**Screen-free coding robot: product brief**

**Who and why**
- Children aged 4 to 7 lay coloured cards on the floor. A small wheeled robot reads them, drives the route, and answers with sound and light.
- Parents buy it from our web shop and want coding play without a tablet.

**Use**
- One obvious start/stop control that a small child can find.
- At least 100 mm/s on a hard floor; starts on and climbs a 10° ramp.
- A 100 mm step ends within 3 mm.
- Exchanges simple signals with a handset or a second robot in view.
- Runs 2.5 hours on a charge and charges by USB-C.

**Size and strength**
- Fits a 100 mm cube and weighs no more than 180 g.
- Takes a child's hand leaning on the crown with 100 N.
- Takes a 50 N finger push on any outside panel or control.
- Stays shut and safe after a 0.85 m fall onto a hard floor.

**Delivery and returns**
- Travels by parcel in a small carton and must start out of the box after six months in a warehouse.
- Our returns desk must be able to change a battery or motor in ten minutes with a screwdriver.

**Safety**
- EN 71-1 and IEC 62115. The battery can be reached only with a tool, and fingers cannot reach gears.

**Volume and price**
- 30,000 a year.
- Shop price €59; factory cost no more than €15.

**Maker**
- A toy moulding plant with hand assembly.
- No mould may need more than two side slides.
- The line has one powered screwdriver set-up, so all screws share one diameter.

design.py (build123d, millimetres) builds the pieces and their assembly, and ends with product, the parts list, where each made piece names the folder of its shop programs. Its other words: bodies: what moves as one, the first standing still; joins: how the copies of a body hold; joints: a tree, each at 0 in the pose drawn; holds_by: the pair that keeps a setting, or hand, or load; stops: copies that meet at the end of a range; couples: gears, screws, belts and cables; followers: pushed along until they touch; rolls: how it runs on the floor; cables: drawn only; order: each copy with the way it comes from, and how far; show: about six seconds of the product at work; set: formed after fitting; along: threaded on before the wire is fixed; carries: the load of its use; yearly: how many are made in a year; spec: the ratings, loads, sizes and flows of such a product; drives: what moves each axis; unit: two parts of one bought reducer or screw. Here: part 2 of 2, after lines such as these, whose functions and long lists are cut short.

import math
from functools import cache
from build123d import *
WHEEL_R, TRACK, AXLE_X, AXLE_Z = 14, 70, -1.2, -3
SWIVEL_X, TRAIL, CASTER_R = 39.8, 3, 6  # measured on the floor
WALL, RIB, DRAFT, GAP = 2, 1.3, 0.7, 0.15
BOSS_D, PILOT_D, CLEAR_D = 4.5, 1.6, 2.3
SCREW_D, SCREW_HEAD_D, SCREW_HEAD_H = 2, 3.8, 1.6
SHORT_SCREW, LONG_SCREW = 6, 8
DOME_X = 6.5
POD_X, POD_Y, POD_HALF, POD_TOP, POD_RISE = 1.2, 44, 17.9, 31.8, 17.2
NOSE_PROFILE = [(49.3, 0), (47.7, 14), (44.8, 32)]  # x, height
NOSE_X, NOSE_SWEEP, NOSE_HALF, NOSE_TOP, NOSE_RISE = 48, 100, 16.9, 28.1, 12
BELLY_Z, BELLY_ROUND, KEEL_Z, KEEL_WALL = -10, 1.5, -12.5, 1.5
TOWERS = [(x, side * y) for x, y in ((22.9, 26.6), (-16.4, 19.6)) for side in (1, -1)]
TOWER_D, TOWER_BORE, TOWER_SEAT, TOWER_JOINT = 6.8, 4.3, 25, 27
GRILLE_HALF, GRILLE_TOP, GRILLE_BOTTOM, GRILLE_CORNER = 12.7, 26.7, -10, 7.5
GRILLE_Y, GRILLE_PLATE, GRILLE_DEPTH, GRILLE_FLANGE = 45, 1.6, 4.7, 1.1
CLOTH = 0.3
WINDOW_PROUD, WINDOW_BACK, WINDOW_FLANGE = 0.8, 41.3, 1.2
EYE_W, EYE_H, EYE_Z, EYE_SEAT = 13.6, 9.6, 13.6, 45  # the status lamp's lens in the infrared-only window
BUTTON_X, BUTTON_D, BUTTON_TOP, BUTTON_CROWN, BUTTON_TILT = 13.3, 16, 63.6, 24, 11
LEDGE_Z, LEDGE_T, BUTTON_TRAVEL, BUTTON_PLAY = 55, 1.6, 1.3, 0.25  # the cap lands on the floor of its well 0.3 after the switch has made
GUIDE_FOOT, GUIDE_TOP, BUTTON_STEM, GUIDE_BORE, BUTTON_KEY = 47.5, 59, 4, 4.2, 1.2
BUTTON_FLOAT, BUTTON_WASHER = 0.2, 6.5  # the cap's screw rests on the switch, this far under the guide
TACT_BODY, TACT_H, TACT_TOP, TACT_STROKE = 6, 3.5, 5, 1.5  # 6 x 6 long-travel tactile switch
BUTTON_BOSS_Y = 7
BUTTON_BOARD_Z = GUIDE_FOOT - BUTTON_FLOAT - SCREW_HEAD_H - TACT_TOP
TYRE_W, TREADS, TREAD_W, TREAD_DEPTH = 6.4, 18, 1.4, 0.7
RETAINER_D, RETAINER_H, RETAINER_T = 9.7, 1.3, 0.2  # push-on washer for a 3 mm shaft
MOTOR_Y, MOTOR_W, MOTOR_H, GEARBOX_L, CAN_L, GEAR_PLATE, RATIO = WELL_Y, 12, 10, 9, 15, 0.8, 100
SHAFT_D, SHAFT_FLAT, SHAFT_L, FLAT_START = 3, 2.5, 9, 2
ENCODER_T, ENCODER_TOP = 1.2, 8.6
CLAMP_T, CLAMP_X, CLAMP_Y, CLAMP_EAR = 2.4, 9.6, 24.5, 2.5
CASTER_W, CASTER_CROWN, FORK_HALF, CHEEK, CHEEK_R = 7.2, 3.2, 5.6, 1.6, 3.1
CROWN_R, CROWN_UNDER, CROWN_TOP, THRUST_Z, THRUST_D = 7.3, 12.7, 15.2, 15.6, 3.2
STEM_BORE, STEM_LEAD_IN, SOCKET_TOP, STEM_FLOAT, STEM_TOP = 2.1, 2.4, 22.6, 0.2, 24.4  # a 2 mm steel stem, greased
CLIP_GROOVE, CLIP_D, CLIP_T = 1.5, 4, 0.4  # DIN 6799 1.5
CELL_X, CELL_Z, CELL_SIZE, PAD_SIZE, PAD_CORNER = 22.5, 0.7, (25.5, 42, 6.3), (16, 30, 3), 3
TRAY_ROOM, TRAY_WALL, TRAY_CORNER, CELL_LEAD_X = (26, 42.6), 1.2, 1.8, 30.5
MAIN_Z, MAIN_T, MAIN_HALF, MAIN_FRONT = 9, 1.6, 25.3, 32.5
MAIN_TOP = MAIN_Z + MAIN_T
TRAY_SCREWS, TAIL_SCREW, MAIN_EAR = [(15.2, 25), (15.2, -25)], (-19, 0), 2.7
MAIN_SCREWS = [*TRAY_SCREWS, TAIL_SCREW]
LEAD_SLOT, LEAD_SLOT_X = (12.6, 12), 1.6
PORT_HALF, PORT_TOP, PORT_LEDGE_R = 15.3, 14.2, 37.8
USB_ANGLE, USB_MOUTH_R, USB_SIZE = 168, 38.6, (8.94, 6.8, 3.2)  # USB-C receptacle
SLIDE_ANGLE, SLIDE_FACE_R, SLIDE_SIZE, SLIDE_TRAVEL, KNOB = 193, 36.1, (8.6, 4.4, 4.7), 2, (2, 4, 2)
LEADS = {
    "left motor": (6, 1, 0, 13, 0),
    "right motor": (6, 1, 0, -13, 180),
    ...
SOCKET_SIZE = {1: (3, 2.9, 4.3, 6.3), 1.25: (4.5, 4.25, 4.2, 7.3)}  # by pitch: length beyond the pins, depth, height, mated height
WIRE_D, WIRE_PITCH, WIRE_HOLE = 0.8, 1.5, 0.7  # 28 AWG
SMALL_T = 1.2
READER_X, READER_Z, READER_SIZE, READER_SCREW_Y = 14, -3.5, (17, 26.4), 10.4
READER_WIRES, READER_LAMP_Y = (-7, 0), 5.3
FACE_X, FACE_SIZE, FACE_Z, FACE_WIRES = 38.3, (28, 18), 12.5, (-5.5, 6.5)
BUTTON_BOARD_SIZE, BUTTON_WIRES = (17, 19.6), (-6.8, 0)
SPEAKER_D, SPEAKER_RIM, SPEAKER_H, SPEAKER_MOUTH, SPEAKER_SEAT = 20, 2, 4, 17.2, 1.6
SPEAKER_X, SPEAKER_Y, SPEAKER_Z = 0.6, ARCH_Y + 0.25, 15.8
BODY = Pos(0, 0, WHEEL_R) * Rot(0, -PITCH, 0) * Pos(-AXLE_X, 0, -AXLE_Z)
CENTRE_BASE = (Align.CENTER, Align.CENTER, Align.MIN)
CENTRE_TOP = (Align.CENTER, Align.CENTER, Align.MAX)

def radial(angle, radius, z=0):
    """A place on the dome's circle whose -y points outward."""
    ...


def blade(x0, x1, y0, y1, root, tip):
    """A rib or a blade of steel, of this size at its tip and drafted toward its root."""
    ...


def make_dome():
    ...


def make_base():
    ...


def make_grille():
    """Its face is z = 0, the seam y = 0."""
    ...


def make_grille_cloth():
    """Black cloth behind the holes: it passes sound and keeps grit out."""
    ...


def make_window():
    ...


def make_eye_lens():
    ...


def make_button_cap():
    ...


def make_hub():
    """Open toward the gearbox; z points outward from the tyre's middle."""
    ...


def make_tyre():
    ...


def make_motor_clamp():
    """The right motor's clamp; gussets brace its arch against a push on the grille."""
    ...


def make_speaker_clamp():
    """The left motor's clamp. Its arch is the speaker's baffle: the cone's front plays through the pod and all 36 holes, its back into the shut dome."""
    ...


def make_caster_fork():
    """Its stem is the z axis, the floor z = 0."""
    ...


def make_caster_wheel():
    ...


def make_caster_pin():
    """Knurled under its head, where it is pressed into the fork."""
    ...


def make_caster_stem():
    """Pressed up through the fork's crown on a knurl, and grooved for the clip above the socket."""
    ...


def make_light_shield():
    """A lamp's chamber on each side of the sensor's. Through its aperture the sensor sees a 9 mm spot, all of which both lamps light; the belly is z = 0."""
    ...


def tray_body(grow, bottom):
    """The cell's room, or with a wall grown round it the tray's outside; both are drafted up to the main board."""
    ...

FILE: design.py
def tray_room():
    """The cell's room and the notch for its lead."""
    end = -TRAY_ROOM[1] / 2
    notch = blade(CELL_LEAD_X - 1.9, CELL_LEAD_X + 1.9, end - 3, end + 1, MAIN_Z, CELL_Z + 1.5)
    return tray_body(0, CELL_Z) + (notch & tray_body(TRAY_WALL, CELL_Z - TRAY_WALL))


@cache
def make_cell_tray():
    """A flat floor and smooth walls for the pouch. It lies on the base's rails, and the main board's front screws pass through its ears."""
    with BuildPart() as tray:
        add(tray_body(TRAY_WALL, CELL_Z - TRAY_WALL))
        with BuildSketch(Plane.XY.offset(MAIN_Z)):
            x, y = TRAY_SCREWS[0]
            with Locations((x, 0)):
                SlotCenterToCenter(2 * y, 2 * MAIN_EAR, rotation=90)
            with Locations(*TRAY_SCREWS):
                Circle(CLEAR_D / 2, mode=Mode.SUBTRACT)
        extrude(amount=-RIB)
        add(tray_room(), mode=Mode.SUBTRACT)
    return tray.part


def row(count, pitch):
    return [(k - (count - 1) / 2) * pitch for k in range(count)]


READER_HOLES = [(READER_WIRES[0], READER_WIRES[1] + s) for s in row(LEADS["reader"][0], WIRE_PITCH)]
FACE_HOLES = [(FACE_WIRES[0] + s, FACE_WIRES[1]) for s in row(LEADS["window"][0], WIRE_PITCH)]
BUTTON_HOLES = [(BUTTON_WIRES[0], BUTTON_WIRES[1] + s) for s in row(LEADS["button"][0], WIRE_PITCH)]


def small_board(size, screws, wires):
    with BuildPart() as board:
        with BuildSketch():
            RectangleRounded(*size, 1)
            for spots, d in ((screws, SCREW_D + 0.2), (wires, WIRE_HOLE)):
                for spot in spots:
                    with Locations(spot):
                        Circle(d / 2, mode=Mode.SUBTRACT)
        extrude(amount=SMALL_T)
    return board.part


def make_reader_board():
    return small_board(READER_SIZE, [(0, READER_SCREW_Y), (0, -READER_SCREW_Y)], READER_HOLES)


def make_window_board():
    return small_board(FACE_SIZE, [], FACE_HOLES)


def make_button_board():
    return small_board(BUTTON_BOARD_SIZE, [(0, BUTTON_BOSS_Y), (0, -BUTTON_BOSS_Y)], BUTTON_HOLES)


@cache
def main_board_outline():
    with BuildSketch() as outline:
        with Locations((DOME_X, 0)):
            Circle(PORT_LEDGE_R - GAP)
        x, y = TRAY_SCREWS[0]
        ear = [(x + 3.2, 20), (x + 3.2, y + MAIN_EAR), (x - 3.6, y + MAIN_EAR), (x - 6, MAIN_HALF)]
        half = [(MAIN_FRONT, 20), *ear, (-11.5, MAIN_HALF), (-11.5, 15.3), (-21, 15.3), (-24, PORT_HALF - 1.6), (-40, PORT_HALF - 1.6)]
        Polygon(*half, *[(x, -y) for x, y in half[::-1]], align=None, mode=Mode.INTERSECT)
        with Locations((LEAD_SLOT_X, 0)):
            Rectangle(*LEAD_SLOT, mode=Mode.SUBTRACT)
        fillet([v for v in outline.vertices() if v.X > -20], 1.2)
    return outline.sketch.face()


def make_main_board():
    with BuildPart() as board:
        extrude(main_board_outline(), amount=MAIN_T, dir=(0, 0, 1))
        with Locations(*MAIN_SCREWS):
            Cylinder(SCREW_D / 2 + 0.1, 2 * MAIN_T, mode=Mode.SUBTRACT)
        with Locations(radial(SLIDE_ANGLE, SLIDE_FACE_R - SLIDE_SIZE[1] / 2)):  # for the power switch's legs
            with GridLocations(8.2, 0, 2, 1):
                Cylinder(0.75, 2 * MAIN_T, mode=Mode.SUBTRACT)
    return board.part


def make_cell_pad():
    with BuildPart() as pad:
        with BuildSketch():
            RectangleRounded(*PAD_SIZE[:2], PAD_CORNER)
        extrude(amount=PAD_SIZE[2])
    return pad.part


# ---------------------------------------------------------------- bought parts

MID_PLATE = -5


def make_gearmotor_case():
    """N20: the gearbox's face is z = 0, with two M1.6 holes 9 mm apart."""
    tail = -GEARBOX_L - CAN_L
    with BuildPart() as case:
        with Locations(*[(0, 0, z) for z in (-GEAR_PLATE, MID_PLATE, -GEARBOX_L)]):
            Box(MOTOR_W, MOTOR_H, GEAR_PLATE, align=CENTRE_BASE)
        with Locations((4.7, 3.7), (-4.7, -3.7)):  # pillars
            Cylinder(1, GEARBOX_L, align=CENTRE_TOP)
        for x, y, z in ((-3.6, 1.6, -8), (3.6, -1.6, -6.6), (-3.6, 1.6, -3.9)):  # the idler gears on their pins
            with Locations((x, y, 0)):
                Cylinder(0.5, GEARBOX_L, align=CENTRE_TOP)
            with Locations((x, y, z)):
                Cylinder(2.3, 1, align=CENTRE_BASE)
        Cylinder(2, 0.7, align=CENTRE_BASE)
        with BuildSketch(Plane.XY.offset(tail)):
            Circle(MOTOR_W / 2)
            Rectangle(MOTOR_W, MOTOR_H, mode=Mode.INTERSECT)
        extrude(amount=CAN_L)
        with Locations((0, 0, tail + 2)):  # the armature's room
            Cylinder(3.8, CAN_L - 4, align=CENTRE_BASE, mode=Mode.SUBTRACT)
        with Locations((0, 0, -GEARBOX_L + GEAR_PLATE)):
            Cylinder(0.53, CAN_L + 1, align=CENTRE_TOP, mode=Mode.SUBTRACT)
        with Locations((0, 0, -GEAR_PLATE)):
            Cylinder(SHAFT_D / 2 + 0.03, 2, align=CENTRE_BASE, mode=Mode.SUBTRACT)
        with Locations((0, 0, MID_PLATE)):
            Cylinder(0.78, GEAR_PLATE, align=CENTRE_BASE, mode=Mode.SUBTRACT)
        with GridLocations(9, 0, 2, 1):
            Cylinder(0.8, GEAR_PLATE, align=CENTRE_TOP, mode=Mode.SUBTRACT)
    return case.part


def make_gearmotor_shaft():
    """The 3 mm D shaft with the train's last gear."""
    with BuildPart() as shaft:
        with BuildSketch(Plane.XZ):
            r, gear = SHAFT_D / 2, -GEAR_PLATE - 0.1
            Polygon((0, MID_PLATE), (0.75, MID_PLATE), (0.75, MID_PLATE + GEAR_PLATE + 0.1), (r, MID_PLATE + GEAR_PLATE + 0.1), (r, gear - 1.6), (3.3, gear - 1.6), (3.3, gear), (r, gear), (r, SHAFT_L - 0.3), (r - 0.3, SHAFT_L), (0, SHAFT_L), align=None)
        revolve(axis=Axis.Z)
        with Locations((0, SHAFT_FLAT - r, FLAT_START)):
            Box(SHAFT_D, 1, SHAFT_L, align=(Align.CENTER, Align.MIN, Align.MIN), mode=Mode.SUBTRACT)
    return shaft.part


def make_gearmotor_rotor():
    """Pinion, armature and the encoder's magnet on one 1 mm shaft."""
    tail = -GEARBOX_L - CAN_L
    magnet = tail - ENCODER_T - 1.3
    steps = [(1.2, MID_PLATE - 0.4), (0.5, -GEARBOX_L + GEAR_PLATE + 0.1), (3.6, -GEARBOX_L - 2.1), (0.5, tail + 2.1), (4, magnet), (0, magnet - 2)]
    with BuildPart() as rotor:
        for (r, top), (_, bottom) in zip(steps, steps[1:]):
            with Locations((0, 0, top)):
                Cylinder(r, top - bottom, align=CENTRE_TOP)
    return rotor.part


def make_encoder_board():
    """Two Hall switches and the lead's connector, on the motor's tail."""
    tail = -GEARBOX_L - CAN_L
    with BuildPart() as board:
        with Locations((0, -MOTOR_H / 2, tail)):
            Box(MOTOR_W, MOTOR_H / 2 + ENCODER_TOP, ENCODER_T, align=(Align.CENTER, Align.MIN, Align.MAX))
        with Locations((0, 0, tail)):
            Cylinder(1.5, ENCODER_T, align=CENTRE_TOP, mode=Mode.SUBTRACT)
        with Locations((0, 0, tail - ENCODER_T)):
            with PolarLocations(3.2, 2, 225, 180):
                Box(1.5, 2.9, 1, align=CENTRE_TOP)
            with Locations((0, ENCODER_TOP)):
                Box(8, 4, 2.9, align=(Align.CENTER, Align.MAX, Align.MAX))
    return board.part


def make_hub_retainer():
    """Its rim lies on the hub at z = 0; six teeth lean outward and bite the shaft."""
    rim, bore = RETAINER_D / 2, SHAFT_D / 2 - 0.02
    with BuildPart() as washer:
        with BuildSketch(Plane.XZ):
            under = [(rim, 0), (rim - 1.3, 0), (bore, RETAINER_H - RETAINER_T)]
            Polygon(*under, *[(r, z + RETAINER_T) for r, z in under[::-1]], align=None)
        revolve(axis=Axis.Z)
        with PolarLocations(0, 3, 0, 180):
            Box(2 * (rim - 1.5), 0.5, 3 * RETAINER_H, mode=Mode.SUBTRACT)
    return washer.part


def make_stem_clip():
    """Its mouth faces +x."""
    with BuildPart() as clip:
        with BuildSketch():
            Circle(CLIP_D / 2)
            Circle(CLIP_GROOVE / 2, mode=Mode.SUBTRACT)
            Polygon((0, -0.64), (0.6, -0.64), (CLIP_D / 2, -1), (CLIP_D / 2, 1), (0.6, 0.64), (0, 0.64), align=None, mode=Mode.SUBTRACT)
        extrude(amount=CLIP_T)
    return clip.part


def make_cell():
    with BuildPart() as cell:
        Box(*CELL_SIZE, align=CENTRE_BASE)
        fillet(cell.edges(), 1.5)
    return cell.part


def make_speaker():
    """Its face is z = 0, its magnet behind."""
    r = SPEAKER_D / 2
    with BuildPart() as speaker:
        with BuildSketch(Plane.XZ):
            Polygon((0, -0.3), (3, -1), (r - 1.5, -0.4), (r - 1.5, 0), (r, 0), (r, -SPEAKER_RIM), (5.5, -SPEAKER_RIM), (5.5, -SPEAKER_H), (0, -SPEAKER_H), align=None)
        revolve(axis=Axis.Z)
    return speaker.part


def make_usb_socket():
    """USB-C, power only; the mouth is y = 0 and faces -y."""
    width, length, height = USB_SIZE
    with BuildPart() as socket:
        with BuildSketch(Plane.XZ.shift_origin((0, 0, height / 2))):
            RectangleRounded(width, height, 1.2)
        extrude(amount=-length)
        with BuildSketch(Plane.XZ.shift_origin((0, 0, height / 2))):
            SlotOverall(8.34, 2.56)
            Rectangle(6.7, 0.7, mode=Mode.SUBTRACT)
        extrude(amount=-6.2, mode=Mode.SUBTRACT)
    return socket.part


def make_power_switch():
    """Its face is y = 0; the slider's ends in its case are the stops."""
    width, depth, height = SLIDE_SIZE
    with BuildPart() as case:
        Box(width, depth, height, align=(Align.CENTER, Align.MIN, Align.MIN))
        with Locations((0, 0, 1.15)):
            Box(KNOB[0] + SLIDE_TRAVEL + 0.1, 1, KNOB[2] + 0.1, align=(Align.CENTER, Align.MIN, Align.MIN), mode=Mode.SUBTRACT)
        with Locations((0, 0.5, 0.65)):
            Box(4 + SLIDE_TRAVEL, 2.1, 3.1, align=(Align.CENTER, Align.MIN, Align.MIN), mode=Mode.SUBTRACT)
    return case.part


def make_power_slider():
    with BuildPart() as slider:
        with Locations((0, 0.55, 0.7)):
            Box(4, 2, 3, align=(Align.CENTER, Align.MIN, Align.MIN))
        with Locations((0, 0.55, 1.2)):
            Box(KNOB[0], KNOB[1] + 0.55, KNOB[2], align=(Align.CENTER, Align.MAX, Align.MIN))
    return slider.part


def make_tactile_switch():
    with BuildPart() as case:
        Box(TACT_BODY, TACT_BODY, TACT_H, align=CENTRE_BASE)
        with Locations((0, 0, 2 - TACT_STROKE)):
            Cylinder(2.3, 1 + TACT_STROKE, align=CENTRE_BASE, mode=Mode.SUBTRACT)
            Cylinder(1.75, TACT_H, align=CENTRE_BASE, mode=Mode.SUBTRACT)
    return case.part


def make_tactile_plunger():
    with BuildPart() as plunger:
        with Locations((0, 0, 2)):
            Cylinder(2.25, 1, align=CENTRE_BASE)
            Cylinder(1.7, TACT_TOP - 2, align=CENTRE_BASE)
    return plunger.part


def plug_body(ways, pitch):
    """What enters the socket, with the rib that keys it."""
    ends, depth, _, mated = SOCKET_SIZE[pitch]
    with BuildPart() as body:
        with Locations((0, 0, 1)):
            Box((ways - 1) * pitch + ends - 1, depth - 1, mated - 1, align=CENTRE_BASE)
            Box(pitch, depth / 2, mated - 1, align=(Align.CENTER, Align.MIN, Align.MIN))
    return body.part


@cache
def make_socket(ways, pitch=1):
    ends, depth, height, _ = SOCKET_SIZE[pitch]
    with BuildPart() as socket:
        Box((ways - 1) * pitch + ends, depth, height, align=CENTRE_BASE)
        add(plug_body(ways, pitch), mode=Mode.SUBTRACT)
    return socket.part


@cache
def make_plug(ways, pitch=1):
    ends, depth, _, mated = SOCKET_SIZE[pitch]
    with BuildPart() as plug:
        add(plug_body(ways, pitch))
        with Locations((0, 0, mated)):
            Box((ways - 1) * pitch + ends, depth, 1, align=CENTRE_TOP)
    return plug.part


@cache
def make_screw(length, washer=0):
    """A pan-head tapping screw; with a washer, its head has a flange of that diameter."""
    r, head = SCREW_D / 2, SCREW_HEAD_D / 2
    flange = [(washer / 2, 0), (washer / 2, 0.5), (head, 0.5)] if washer else [(head, 0)]
    with BuildPart() as screw:
        with BuildSketch(Plane.XZ):
            Polygon((0, -length), (0.2, -length), (r, 1.6 - length), (r, 0), *flange, (head, 0.95), (head - 0.6, SCREW_HEAD_H), (0, SCREW_HEAD_H), align=None)
        revolve(axis=Axis.Z)
        with Locations((0, 0, SCREW_HEAD_H)):
            for turn in (0, 90):
                Box(2, 0.45, 0.9, rotation=(0, 0, turn), align=CENTRE_TOP, mode=Mode.SUBTRACT)
    return screw.part


# ---------------------------------------------------------------- places

FLIP = Rot(180, 0, 0)
SIDES = [Rot(0, 0, 180), Rot(0, 0, 0)]  # left, right
OUTWARD = Rot(90, 0, 0)  # z to the right-hand side, y up
AXLE = BODY * Pos(AXLE_X, 0, AXLE_Z)
MOTORS = [AXLE * side * Pos(0, -MOTOR_Y, 0) * OUTWARD for side in SIDES]
WHEELS = [AXLE * side * Pos(0, -TRACK / 2, 0) * OUTWARD for side in SIDES]
GRILLES = [BODY * Pos(POD_X, 0, 0) * side * Pos(0, -GRILLE_Y, 0) * OUTWARD for side in SIDES]
CASTER = Pos(SWIVEL_X - TRAIL, 0, CASTER_R) * OUTWARD
READER = BODY * Pos(READER_X, 0, READER_Z + SMALL_T) * FLIP
FACE = BODY * Plane.YZ.location * Pos(0, FACE_Z, FACE_X)
TACT = BODY * Pos(BUTTON_X, 0, BUTTON_BOARD_Z)
SLIDE = BODY * radial(SLIDE_ANGLE, SLIDE_FACE_R, MAIN_TOP)
SOCKETS = {name: BODY * Pos(x, y, MAIN_TOP) * Rot(0, 0, turn) for name, (_, _, x, y, turn) in LEADS.items()}
SHORT_SCREWS = [
    *[BODY * Pos(READER_X, s * READER_SCREW_Y, READER_Z + SMALL_T) for s in (1, -1)],
    *[TACT * Pos(0, s * BUTTON_BOSS_Y, -SMALL_T) * FLIP for s in (1, -1)],
]
LONG_SCREWS = [
    *[AXLE * side * Pos(x, -CLAMP_Y, MOTOR_H / 2 + CLAMP_T) for side in SIDES for x in (CLAMP_X, -CLAMP_X)],
    *[BODY * Pos(x, y, MAIN_TOP) for x, y in MAIN_SCREWS],
    *[BODY * Pos(x, y, TOWER_SEAT) * FLIP for x, y in TOWERS],
]

if __name__ == "__main__":
    case, shaft, rotor, encoder = make_gearmotor_case(), make_gearmotor_shaft(), make_gearmotor_rotor(), make_encoder_board()
    cloth = make_grille_cloth()
    assembly = Compound(children=[
        BODY * make_base(),  # Base-1
        BODY * make_dome(),  # Dome-1
        *[place * make_grille() for place in GRILLES],  # Grille
        *[place * Pos(0, 0, -GRILLE_PLATE - CLOTH) * cloth for place in GRILLES],  # Grille cloth
        BODY * make_window(),  # Window-1
        BODY * Pos(0, 0, EYE_Z) * make_eye_lens(),  # Eye lens-1
        BODY * Pos(BUTTON_X, 0, 0) * make_button_cap(),  # Button cap-1
        BODY * Pos(BUTTON_X, 0, GUIDE_FOOT - BUTTON_FLOAT) * FLIP * make_screw(SHORT_SCREW, BUTTON_WASHER),  # Button screw-1
        *[place * make_hub() for place in WHEELS],  # Hub
        *[place * make_tyre() for place in WHEELS],  # Tyre
        *[place * Pos(0, 0, TYRE_W / 2) * make_hub_retainer() for place in WHEELS],  # Hub retainer
        *[place * case for place in MOTORS],  # Gearmotor case
        *[place * shaft for place in MOTORS],  # Gearmotor shaft
        *[place * rotor for place in MOTORS],  # Gearmotor rotor
        *[place * encoder for place in MOTORS],  # Encoder board
        BODY * make_motor_clamp(),  # Motor clamp-1
        BODY * make_speaker_clamp(),  # Speaker clamp-1
        Pos(SWIVEL_X, 0, 0) * make_caster_fork(),  # Caster fork-1
        CASTER * make_caster_wheel(),  # Caster wheel-1
        CASTER * Pos(0, 0, FORK_HALF + 0.05) * make_caster_pin(),  # Caster pin-1
        Pos(SWIVEL_X, 0, CROWN_UNDER) * FLIP * make_caster_stem(),  # Caster stem-1
        Pos(SWIVEL_X, 0, SOCKET_TOP + STEM_FLOAT) * make_stem_clip(),  # Stem clip-1
        BODY * Pos(READER_X, 0, BELLY_Z) * make_light_shield(),  # Light shield-1
        READER * make_reader_board(),  # Reader board-1
        FACE * make_window_board(),  # Window board-1
        TACT * Pos(0, 0, -SMALL_T) * make_button_board(),  # Button board-1
        TACT * make_tactile_switch(),  # Tactile switch-1
        TACT * make_tactile_plunger(),  # Tactile plunger-1
        BODY * Pos(0, 0, MAIN_Z) * make_main_board(),  # Main board-1
        BODY * radial(USB_ANGLE, USB_MOUTH_R, MAIN_TOP) * make_usb_socket(),  # USB socket-1
        SLIDE * make_power_switch(),  # Power switch-1
        SLIDE * Pos(SLIDE_TRAVEL / 2, 0, 0) * make_power_slider(),  # Power slider-1
        *[SOCKETS[name] * make_socket(6) for name in ("left motor", "right motor")],  # Motor socket
        *[SOCKETS[name] * make_plug(6) for name in ("left motor", "right motor")],  # Motor plug
        SOCKETS["window"] * make_socket(5),  # Window socket-1
        SOCKETS["window"] * make_plug(5),  # Window plug-1
        SOCKETS["reader"] * make_socket(5),  # Reader socket-1
        SOCKETS["reader"] * make_plug(5),  # Reader plug-1
        SOCKETS["button"] * make_socket(3),  # Button socket-1
        SOCKETS["button"] * make_plug(3),  # Button plug-1
        SOCKETS["speaker"] * make_socket(2),  # Speaker socket-1
        SOCKETS["speaker"] * make_plug(2),  # Speaker plug-1
        SOCKETS["cell"] * make_socket(3, 1.25),  # Cell socket-1
        SOCKETS["cell"] * make_plug(3, 1.25),  # Cell plug-1
        BODY * make_cell_tray(),  # Cell tray-1
        BODY * Pos(CELL_X, 0, CELL_Z) * make_cell(),  # Cell-1
        BODY * Pos(CELL_X, 0, CELL_Z + CELL_SIZE[2]) * make_cell_pad(),  # Cell pad-1
        BODY * Pos(SPEAKER_X, SPEAKER_Y, SPEAKER_Z) * Rot(-90, 0, 0) * make_speaker(),  # Speaker-1
        *[place * make_screw(SHORT_SCREW) for place in SHORT_SCREWS],  # Short screw
        *[place * make_screw(LONG_SCREW) for place in LONG_SCREWS],  # Long screw
    ])


# ---------------------------------------------------------------- product


def spot(place, *point):
    return [round(v, 3) for v in (place * Pos(*point)).position]


def way(place, *direction):
    return [round(v, 4) for v in ((place * Pos(*direction)).position - place.position).normalized()]


X, Y, Z = Vector(1, 0, 0), Vector(0, 1, 0), Vector(0, 0, 1)
UP, DOWN, FORWARD = way(BODY, *Z), way(BODY, *-Z), way(BODY, *X)


def lead(name, colours, stations):
    """A lead's wires side by side, through stations (point, heading, step from wire to wire) and down into its plug."""
    ways, pitch, x, y, turn = LEADS[name]
    across = (X if turn % 180 == 0 else Y) * pitch
    stations = [*stations, ((x, y, MAIN_TOP + SOCKET_SIZE[pitch][3]), -Z, across)]
    return [
        {"d": WIRE_D, "finish": f"{colour} plastic", "through": [["body", spot(BODY, *(Vector(p) + step * k)), way(BODY, *heading)] for p, heading, step in stations]}
        for k, colour in zip(row(ways, 1), colours)
    ]


def motor_lead(name, side):
    y = side * (MOTOR_Y - GEARBOX_L - CAN_L - ENCODER_T - 1.5)
    colours = ["red", "white", "blue", "green", "yellow", "black"][::side]
    return lead(name, colours, [((AXLE_X, y, AXLE_Z + ENCODER_TOP), Z, X), ((AXLE_X, y, 14), Z, X), ((0, side * 8.6, 21.3), Y * side, X)])


READER_TAIL = (READER_X + READER_WIRES[0], -READER_WIRES[1], READER_Z + SMALL_T)
CABLES = [
    *motor_lead("left motor", 1),
    *motor_lead("right motor", -1),
    *lead("reader", ["red", "black", "blue", "yellow", "white"], [
        (READER_TAIL, Z, Y * WIRE_PITCH), ((READER_TAIL[0], 0, 14), Z, Y), ((17, 7.5, 23), X + Y * 0.5, Y), ((23.5, 10.3, 23), X, Y)]),
    *lead("window", ["red", "black", "blue", "green", "yellow"], [
        ((FACE_X, FACE_WIRES[0], FACE_Z + FACE_WIRES[1]), -X, Y * WIRE_PITCH), ((34.8, FACE_WIRES[0], 22.5), Z, Y),
        ((31.1, FACE_WIRES[0], 26.2), -X, Y), ((27.5, FACE_WIRES[0], 22.5), -Z, Y)]),
    # the only lead to the dome, 110 mm long: the dome lies beside the base while it is plugged in
    *lead("button", ["red", "black", "white"], [
        ((BUTTON_X + BUTTON_WIRES[0], BUTTON_WIRES[1], BUTTON_BOARD_Z - SMALL_T), -Z, Y * WIRE_PITCH), ((2, 0, 35), -X, Y), ((-5, 0, 40.5), Z - X, Y),
        ((-13, 0, 45), -X, Y), ((-23, 0, 31), -Z, Y), ((-15, 0, 20), X, Y), ((-5, 0, 26), X + Z * 0.6, Y), ((19, 2.4, 29.5), X, Y), ((27.5, 2.4, 22), -Z, Y)]),
    *lead("speaker", ["red", "black"], [
        ((SPEAKER_X, SPEAKER_Y - SPEAKER_RIM, SPEAKER_Z + 7.5), -Y, X * 3), ((POD_X, 24, 27.5), Z, X * 1.5), ((POD_X, 19, 34), -Y, X), ((POD_X, 14.5, 29), -Z, X),
        ((POD_X, 18, 24), Y - Z, X)]),
    *lead("cell", ["white", "black", "red"], [
        ((CELL_LEAD_X, -CELL_SIZE[1] / 2, CELL_Z + 3), -Y, X), ((CELL_LEAD_X, -24.4, 7.2), Z, X), ((CELL_LEAD_X, -24, 18), Z, (X + Y) * 0.7),
        ((29, -18.7, 23.3), Y - X * 0.4, (X + Y * 0.4 + Z * 0.5))]),
]

YELLOW, BLUE, BLACK, GREY = "#fddc1e plastic", "#3fb6ea plastic", "#1c1c1c plastic", "#858585 plastic"
GEARMOTOR = "N20 DC motor 3 to 6 V 1 W with 100:1 metal gearbox, 3 x 9 mm D shaft and 7-pulse Hall encoder"
TACTILE = "long-travel tactile switch 6 x 6 x 5 with rubber plunger, EVQP1 type, 12 V 20 mA, 3.5 N, makes at 1 mm, 0.5 mm overtravel"
POWER = "slide switch OS102011MA1Q, 12 V 0.1 A"
CONNECTORS = {"Motor": "left motor", "Window": "window", "Reader": "reader", "Button": "button", "Speaker": "speaker", "Cell": "cell"}
PLUGGED = [("Motor socket-2", "Motor plug-2"), *[(f"{name} socket-1", f"{name} plug-1") for name in CONNECTORS]]


def made(name, material, finish):
    return {name: {"folder": name.lower().replace(" ", "_"), "material": material, "finish": finish}}


def connector(name, part):
    ways, pitch = LEADS[CONNECTORS[name]][:2]
    series = "SH 1.0 mm, 1 A" if pitch == 1 else "GH 1.25 mm, 1 A, latching"
    return {f"{name} {part}": {"bought": f"JST {series}, {ways}-way keyed {part}", "material": "PA6", "finish": "#f0ead8 plastic", "grams": 0.04 * ways * pitch}}


def drive_steps(n):
    out = way(MOTORS[n - 1], *Z)
    return [
        {"group": f"wheel {n}", "steps": [{"put": [f"Hub-{n}"]}, {"put": [f"Tyre-{n}"], "from": out, "travel": 12}]},
        {"group": f"drive {n}", "steps": [
            {"put": [f"Gearmotor case-{n}", f"Gearmotor shaft-{n}", f"Gearmotor rotor-{n}", f"Encoder board-{n}"]},
            {"put": [f"@wheel {n}"], "from": out, "travel": 14},
            {"put": [f"Hub retainer-{n}"], "from": out, "travel": 6}]},
        {"group": f"grille {n}", "steps": [{"put": [f"Grille-{n}"]}, {"put": [f"Grille cloth-{n}"], "from": [-v for v in out], "travel": 8}]},
    ]


def copies(name, *numbers):
    return [f"{name}-{n}" for n in numbers]


product = {
    "name": "Palm-sized coding robot",
    "yearly": 30000,
    "pieces": {
        **made("Base", "ABS", BLUE),
        **made("Dome", "ABS", YELLOW),
        **made("Grille", "ABS", BLUE),
        **made("Grille cloth", "fabric", "black"),
        **made("Window", "PC", "#101012 plastic"),  # a black grade that passes infrared
        "Eye lens": {"folder": "eye_lens", "material": "PC", "finish": "#86cdec plastic", "set": True},  # drawn as welded
        **made("Button cap", "ABS", BLUE),
        **made("Hub", "ABS", BLACK),
        **made("Tyre", "TPE", "black rubber"),
        **made("Motor clamp", "ABS", BLACK),
        **made("Speaker clamp", "ABS", BLACK),
        **made("Cell tray", "ABS", BLACK),
        **made("Caster fork", "acetal (POM)", GREY),
        **made("Caster wheel", "acetal (POM)", GREY),
        **made("Caster pin", "cold-heading steel C10C", "nickel"),
        **made("Caster stem", "cold-heading steel C10C", "nickel"),
        **made("Light shield", "ABS", BLACK),
        **made("Main board", "FR4", "green"),
        **made("Reader board", "FR4", "green"),
        **made("Window board", "FR4", "green"),
        **made("Button board", "FR4", "green"),
        **made("Cell pad", "foam", "dark grey"),
        "Gearmotor case": {"bought": GEARMOTOR, "material": "steel", "finish": "steel", "grams": 11.5},
        "Gearmotor shaft": {"bought": GEARMOTOR, "material": "steel", "finish": "steel", "grams": 1},
        "Gearmotor rotor": {"bought": GEARMOTOR, "material": "steel", "finish": "copper", "grams": 4},
        "Encoder board": {"bought": GEARMOTOR, "material": "FR4", "finish": "green plastic", "grams": 1.5},
        "Cell": {"bought": "lithium-polymer pouch cell 602540, 3.7 V 600 mAh, 42 x 25.5 x 6.3 with protection circuit and 10k thermistor", "finish": "aluminium", "grams": 14},
        "Speaker": {"bought": "speaker 20 x 4 mm, 8 ohm 1 W, with dust mesh and adhesive rim gasket", "material": "steel", "finish": "black plastic", "grams": 3},
        "USB socket": {"bought": "USB-C receptacle USB4125, 5 V 3 A", "material": "stainless steel 304", "finish": "steel", "grams": 0.6},
        "Power switch": {"bought": POWER, "finish": "steel", "grams": 0.5},
        "Power slider": {"bought": POWER, "finish": "black plastic", "grams": 0.1},
        "Tactile switch": {"bought": TACTILE, "finish": "steel", "grams": 0.2},
        "Tactile plunger": {"bought": TACTILE, "finish": "black plastic", "grams": 0.05},
        **{key: value for name in CONNECTORS for part in ("socket", "plug") for key, value in connector(name, part).items()},
        "Short screw": {"bought": f"TAPPING {SCREW_D}x{SHORT_SCREW}"},
        "Hub retainer": {"bought": "push-on retaining washer for a 3 mm shaft, 9.7 x 1.3 x 0.2", "material": "spring steel", "finish": "blackened steel", "grams": 0.1},
        "Long screw": {"bought": f"TAPPING {SCREW_D}x{LONG_SCREW}"},
        "Stem clip": {"bought": f"DIN6799 {CLIP_GROOVE}"},
        "Button screw": {"bought": f"washer-head tapping screw {SCREW_D} x {SHORT_SCREW}", "material": "steel", "finish": "zinc steel", "grams": 0.35,
                         "threads": [{"male": True, "d": SCREW_D, "pitch": -0.9, "from": [0, 0, 0], "to": [0, 0, -SHORT_SCREW]}]},
    },
    "bodies": {
        "body": ["Base-1"],
        "left wheel": ["Hub-1", "Tyre-1", "Hub retainer-1", "Gearmotor shaft-1"],
        "right wheel": ["Hub-2", "Tyre-2", "Hub retainer-2", "Gearmotor shaft-2"],
        "left rotor": ["Gearmotor rotor-1"],
        "right rotor": ["Gearmotor rotor-2"],
        "fork": ["Caster fork-1", "Caster pin-1", "Caster stem-1", "Stem clip-1"],
        "caster wheel": ["Caster wheel-1"],
        "button": ["Button cap-1", "Button screw-1"],
        "plunger": ["Tactile plunger-1"],
        "slider": ["Power slider-1"],
    },
    "joins": [
        *[join for n in (1, 2) for join in (
            [f"Hub-{n}", f"Gearmotor shaft-{n}", "press"],  # a light fit: the flat drives the hub, the retainer keeps it on
            [f"Hub retainer-{n}", f"Gearmotor shaft-{n}", "press"],  # pushed on; its teeth bite against the way off
            [f"Tyre-{n}", f"Hub-{n}", "snap"],  # stretched over the rim until the lugs drop into its pockets
            [f"Grille cloth-{n}", f"Grille-{n}", "glue"])],
        ["Eye lens-1", "Window-1", "weld"],  # ultrasonic, on the lens's energy director
        ["Caster pin-1", "Caster fork-1", "press"],
        ["Caster stem-1", "Caster fork-1", "press"],
        ["Stem clip-1", "Caster stem-1", "snap"],
        ["Speaker-1", "Speaker clamp-1", "glue"],
        ["Cell pad-1", "Cell-1", "glue"],
        ["Tactile switch-1", "Button board-1", "solder"],
        *[[part, "Main board-1", "solder"] for part in ("USB socket-1", "Power switch-1", *(socket for socket, _ in PLUGGED))],
        *[[plug, socket, "press"] for socket, plug in PLUGGED],  # they hold by their contacts, the cell's also by a latch
    ],
    "joints": [
        *[{"name": f"{side} {part}", "type": "hinge", "on": "body", "moves": f"{side} {part}", "at": spot(place, 0, 0, 0), "axis": [0, 1, 0]}
          for part, places in (("wheel", WHEELS), ("rotor", MOTORS)) for side, place in zip(("left", "right"), places)],
        {"name": "caster swivel", "type": "hinge", "on": "body", "moves": "fork", "at": [SWIVEL_X, 0, THRUST_Z], "axis": [0, 0, 1]},
        {"name": "caster wheel", "type": "hinge", "on": "fork", "moves": "caster wheel", "at": spot(CASTER, 0, 0, 0), "axis": [0, 1, 0]},
        {"name": "button", "type": "slide", "on": "body", "moves": "button", "at": spot(BODY, BUTTON_X, 0, LEDGE_Z), "axis": UP, "range": [-BUTTON_TRAVEL, BUTTON_FLOAT],
         "holds_by": ["Button screw-1", "Tactile plunger-1"]},  # it rests on the plunger, whose spring returns it
        {"name": "switch", "type": "slide", "on": "body", "moves": "plunger", "at": spot(TACT, 0, 0, TACT_H), "axis": UP, "range": [-TACT_STROKE, 0]},
        {"name": "power", "type": "slide", "on": "body", "moves": "slider", "at": spot(SLIDE, 0, 1.5, 2.2), "axis": way(SLIDE, *X), "range": [-SLIDE_TRAVEL, 0],
         "holds_by": ["Power slider-1", "Power switch-1"]},  # the switch's own detent; 0 is off
    ],
    "stops": [
        {"joint": "button", "at": -BUTTON_TRAVEL, "between": ["Button cap-1", "Dome-1"]},
        {"joint": "button", "at": BUTTON_FLOAT, "between": ["Button screw-1", "Dome-1"]},
        *[{"joint": "switch", "at": at, "between": ["Tactile plunger-1", "Tactile switch-1"]} for at in (-TACT_STROKE, 0)],
        *[{"joint": "power", "at": at, "between": ["Power slider-1", "Power switch-1"]} for at in (-SLIDE_TRAVEL, 0)],
    ],
    "followers": [{"joint": "switch", "between": ["Tactile plunger-1", "Button screw-1"], "toward": 1}],
    "couples": [
        {"follows": f"{side} rotor", "drive": f"{side} wheel", "ratio": RATIO, "between": [f"Gearmotor rotor-{n}", f"Gearmotor shaft-{n}"], "unit": True}
        for n, side in ((1, "left"), (2, "right"))
    ],
    # On the 3.4 V behind its diode the motor runs at 8,700 rpm and stalls at 0.17 A: through 100:1, 87 rpm or 128 mm/s, 15 mN m rated and 27 mN m at stall.
    # The spur gearbox turns back freely when the robot is pushed.
    "drives": [
        {"joint": f"{side} wheel", "by": [f"Gearmotor case-{n}", f"Gearmotor rotor-{n}"], "rated": 0.015, "peak": 0.027, "speed": 520, "brake": False}
        for n, side in ((1, "left"), (2, "right"))
    ],
    # Speeding up at 0.5 m/s2 on a 10 degree slope takes 12 mN m a wheel, the rotor's inertia included, and leans the weight back by 12.9 degrees.
    # The caster lifts at 13.8 degrees. If it is rocked back, its tail catches it after 11 degrees, and it drops onto the caster again.
    "rolls": {"along": [1, 0, 0], "wheels": [["left wheel", "Tyre-1"], ["right wheel", "Tyre-2"], ["caster wheel", "Caster wheel-1"]]},

    # Rails, all on the main board:
    #   VBUS     5 V, 0.6 A from the USB-C socket: the TP4056 charger, which gives the cell 0.25 A and watches its thermistor, and the robot while it is plugged in
    #   VBAT     3.7 V, 0.75 A from the cell through its lead and a 0.75 A resettable fuse; a MOSFET parts it from the robot while VBUS is there
    #   VSYS     3.7 V (4.7 V on USB), 0.75 A behind a MOSFET that the power switch turns on: amplifier, regulator and VM
    #   VM       3.4 V, 0.4 A behind a Schottky diode: motor driver. What pushed motors generate stays here, clamped to 8 V
    #   3V3      3.3 V, 0.1 A from an AP2112K: processor, sound memory and button
    #   SENSORS  3.3 V, 50 mA behind a MOSFET that the processor opens when idle: encoders, reader and window board. Asleep, the robot takes about 0.15 mA
    # Left and right motor: DRV8833C bridges A and B (0.7 A each; a motor stalls at 0.2 A on a full cell), which also brake by shorting them and sleep while VBUS is there;
    # encoders: processor inputs; a 6-way lead each.
    # Floor reader: I2C for the colour sensor and a processor pin for its lamps, 5-way lead. Eye lamp, infrared emitter and receiver: processor pins, 5-way lead.
    # Speaker: PAM8302A, 2-way lead. Start and stop button: 3-way lead to the processor and, through a diode, to the driver's SLEEP pin, so that it cuts both drives
    # while it is held; the processor's program, which is left out, must then keep them off and ramp the speed
    "cables": CABLES,
    "order": [
        *drive_steps(1),
        *drive_steps(2),
        {"group": "caster", "steps": [
            {"put": ["Caster fork-1"]},
            {"put": ["Caster stem-1"], "from": [0, 0, -1], "travel": 22},
            {"put": ["Caster wheel-1"], "from": [0, 0, -1], "travel": 12},
            {"put": ["Caster pin-1"], "from": [0, -1, 0], "travel": 14}]},
        {"group": "main board", "steps": [
            {"put": ["Main board-1"]},
            {"put": ["USB socket-1", *(socket for socket, _ in PLUGGED)], "from": UP, "travel": 10},
            {"put": ["Power switch-1", "Power slider-1"], "from": UP, "travel": 10}]},
        {"group": "window", "steps": [{"put": ["Window-1"]}, {"put": ["Eye lens-1"], "from": way(BODY, *-X), "travel": 10}]},
        {"group": "button board", "steps": [{"put": ["Button board-1"]}, {"put": ["Tactile switch-1", "Tactile plunger-1"], "from": UP, "travel": 8}]},
        {"group": "dome", "steps": [
            {"put": ["Dome-1"]},
            {"put": ["Button cap-1"], "from": UP, "travel": 20},
            {"put": ["Button screw-1"], "from": DOWN, "travel": 60},
            {"put": ["@button board"], "from": DOWN, "travel": 50},
            {"put": copies("Short screw", 3, 4), "from": DOWN, "travel": 50}]},
        {"group": "speaker", "steps": [{"put": ["Speaker clamp-1"]}, {"put": ["Speaker-1"], "from": [0, -1, 0], "travel": 20}]},
        {"put": ["Base-1"]},
        {"put": ["@caster"], "from": [0, 0, -1], "travel": 15},
        {"put": ["Stem clip-1"], "from": [-1, 0, 0], "travel": 6},
        {"put": ["Light shield-1"], "from": UP, "travel": 40},
        {"put": ["Reader board-1"], "from": UP, "travel": 35},
        {"put": copies("Short screw", 1, 2), "from": UP, "travel": 35},
        {"put": ["@drive 1"], "from": UP, "travel": 45},
        {"put": ["@drive 2"], "from": UP, "travel": 45},
        {"put": ["@speaker"], "from": UP, "travel": 35},
        {"put": ["Motor clamp-1"], "from": UP, "travel": 35},
        {"put": copies("Long screw", 1, 2, 3, 4), "from": UP, "travel": 30},
        {"put": ["Cell tray-1"], "from": UP, "travel": 30},
        {"put": ["Cell-1"], "from": UP, "travel": 30},
        {"put": ["Cell pad-1"], "from": UP, "travel": 25},
        {"put": ["@main board"], "from": UP, "travel": 25},
        {"put": copies("Long screw", 5, 6, 7), "from": UP, "travel": 25},
        {"put": ["Window board-1"], "from": UP, "travel": 30},
        {"put": ["@window"], "path": [[3 * v for v in UP], [20 * v for v in FORWARD]]},
        {"put": ["@grille 1"], "from": UP, "travel": 40},
        {"put": ["@grille 2"], "from": UP, "travel": 40},
        {"put": [plug for _, plug in PLUGGED[:-1]], "from": UP, "travel": 20},
        {"put": ["Cell plug-1"], "from": UP, "travel": 20},
        {"put": ["@dome"], "from": UP, "travel": 40},
        {"put": copies("Long screw", 8, 9, 10, 11), "from": DOWN, "travel": 55},
    ],
    "show": [
        {"move": {"power": -SLIDE_TRAVEL}, "seconds": 0.4},
        {"move": {"button": -BUTTON_TRAVEL}, "seconds": 0.3},
        {"move": {"button": 0}, "light": True, "seconds": 0.3},
        {"move": {"roll": 150}, "seconds": 2},
        {"move": {"caster swivel": 180}, "seconds": 0.6},
        {"move": {"roll": 0}, "seconds": 2},
        {"move": {"caster swivel": 360}, "seconds": 0.6},
    ],
    "carries": [{"on": ["Dome-1"], "newtons": 100}],  # a child leaning on it with one hand
    "spec": {
        "grams": 150,
        "volts": 3.7,
        "watts": 0.8,
        "run_hours": 2.5,
        "loads": [  # a finger's full push
            {"on": "Grille-2", "newtons": 50, "way": [0, 1, 0], "at": spot(GRILLES[1], 0, (GRILLE_TOP + GRILLE_BOTTOM) / 2, 0)},
            {"on": "Window-1", "newtons": 50, "way": way(BODY, *-X), "at": spot(BODY, NOSE_PROFILE[0][0], 0, 5)},
            {"on": "Eye lens-1", "newtons": 50, "way": way(BODY, *-X), "at": spot(BODY, NOSE_X + WINDOW_PROUD, 0, EYE_Z)},
            {"joint": "button", "newtons": 50},
        ],
    },
}
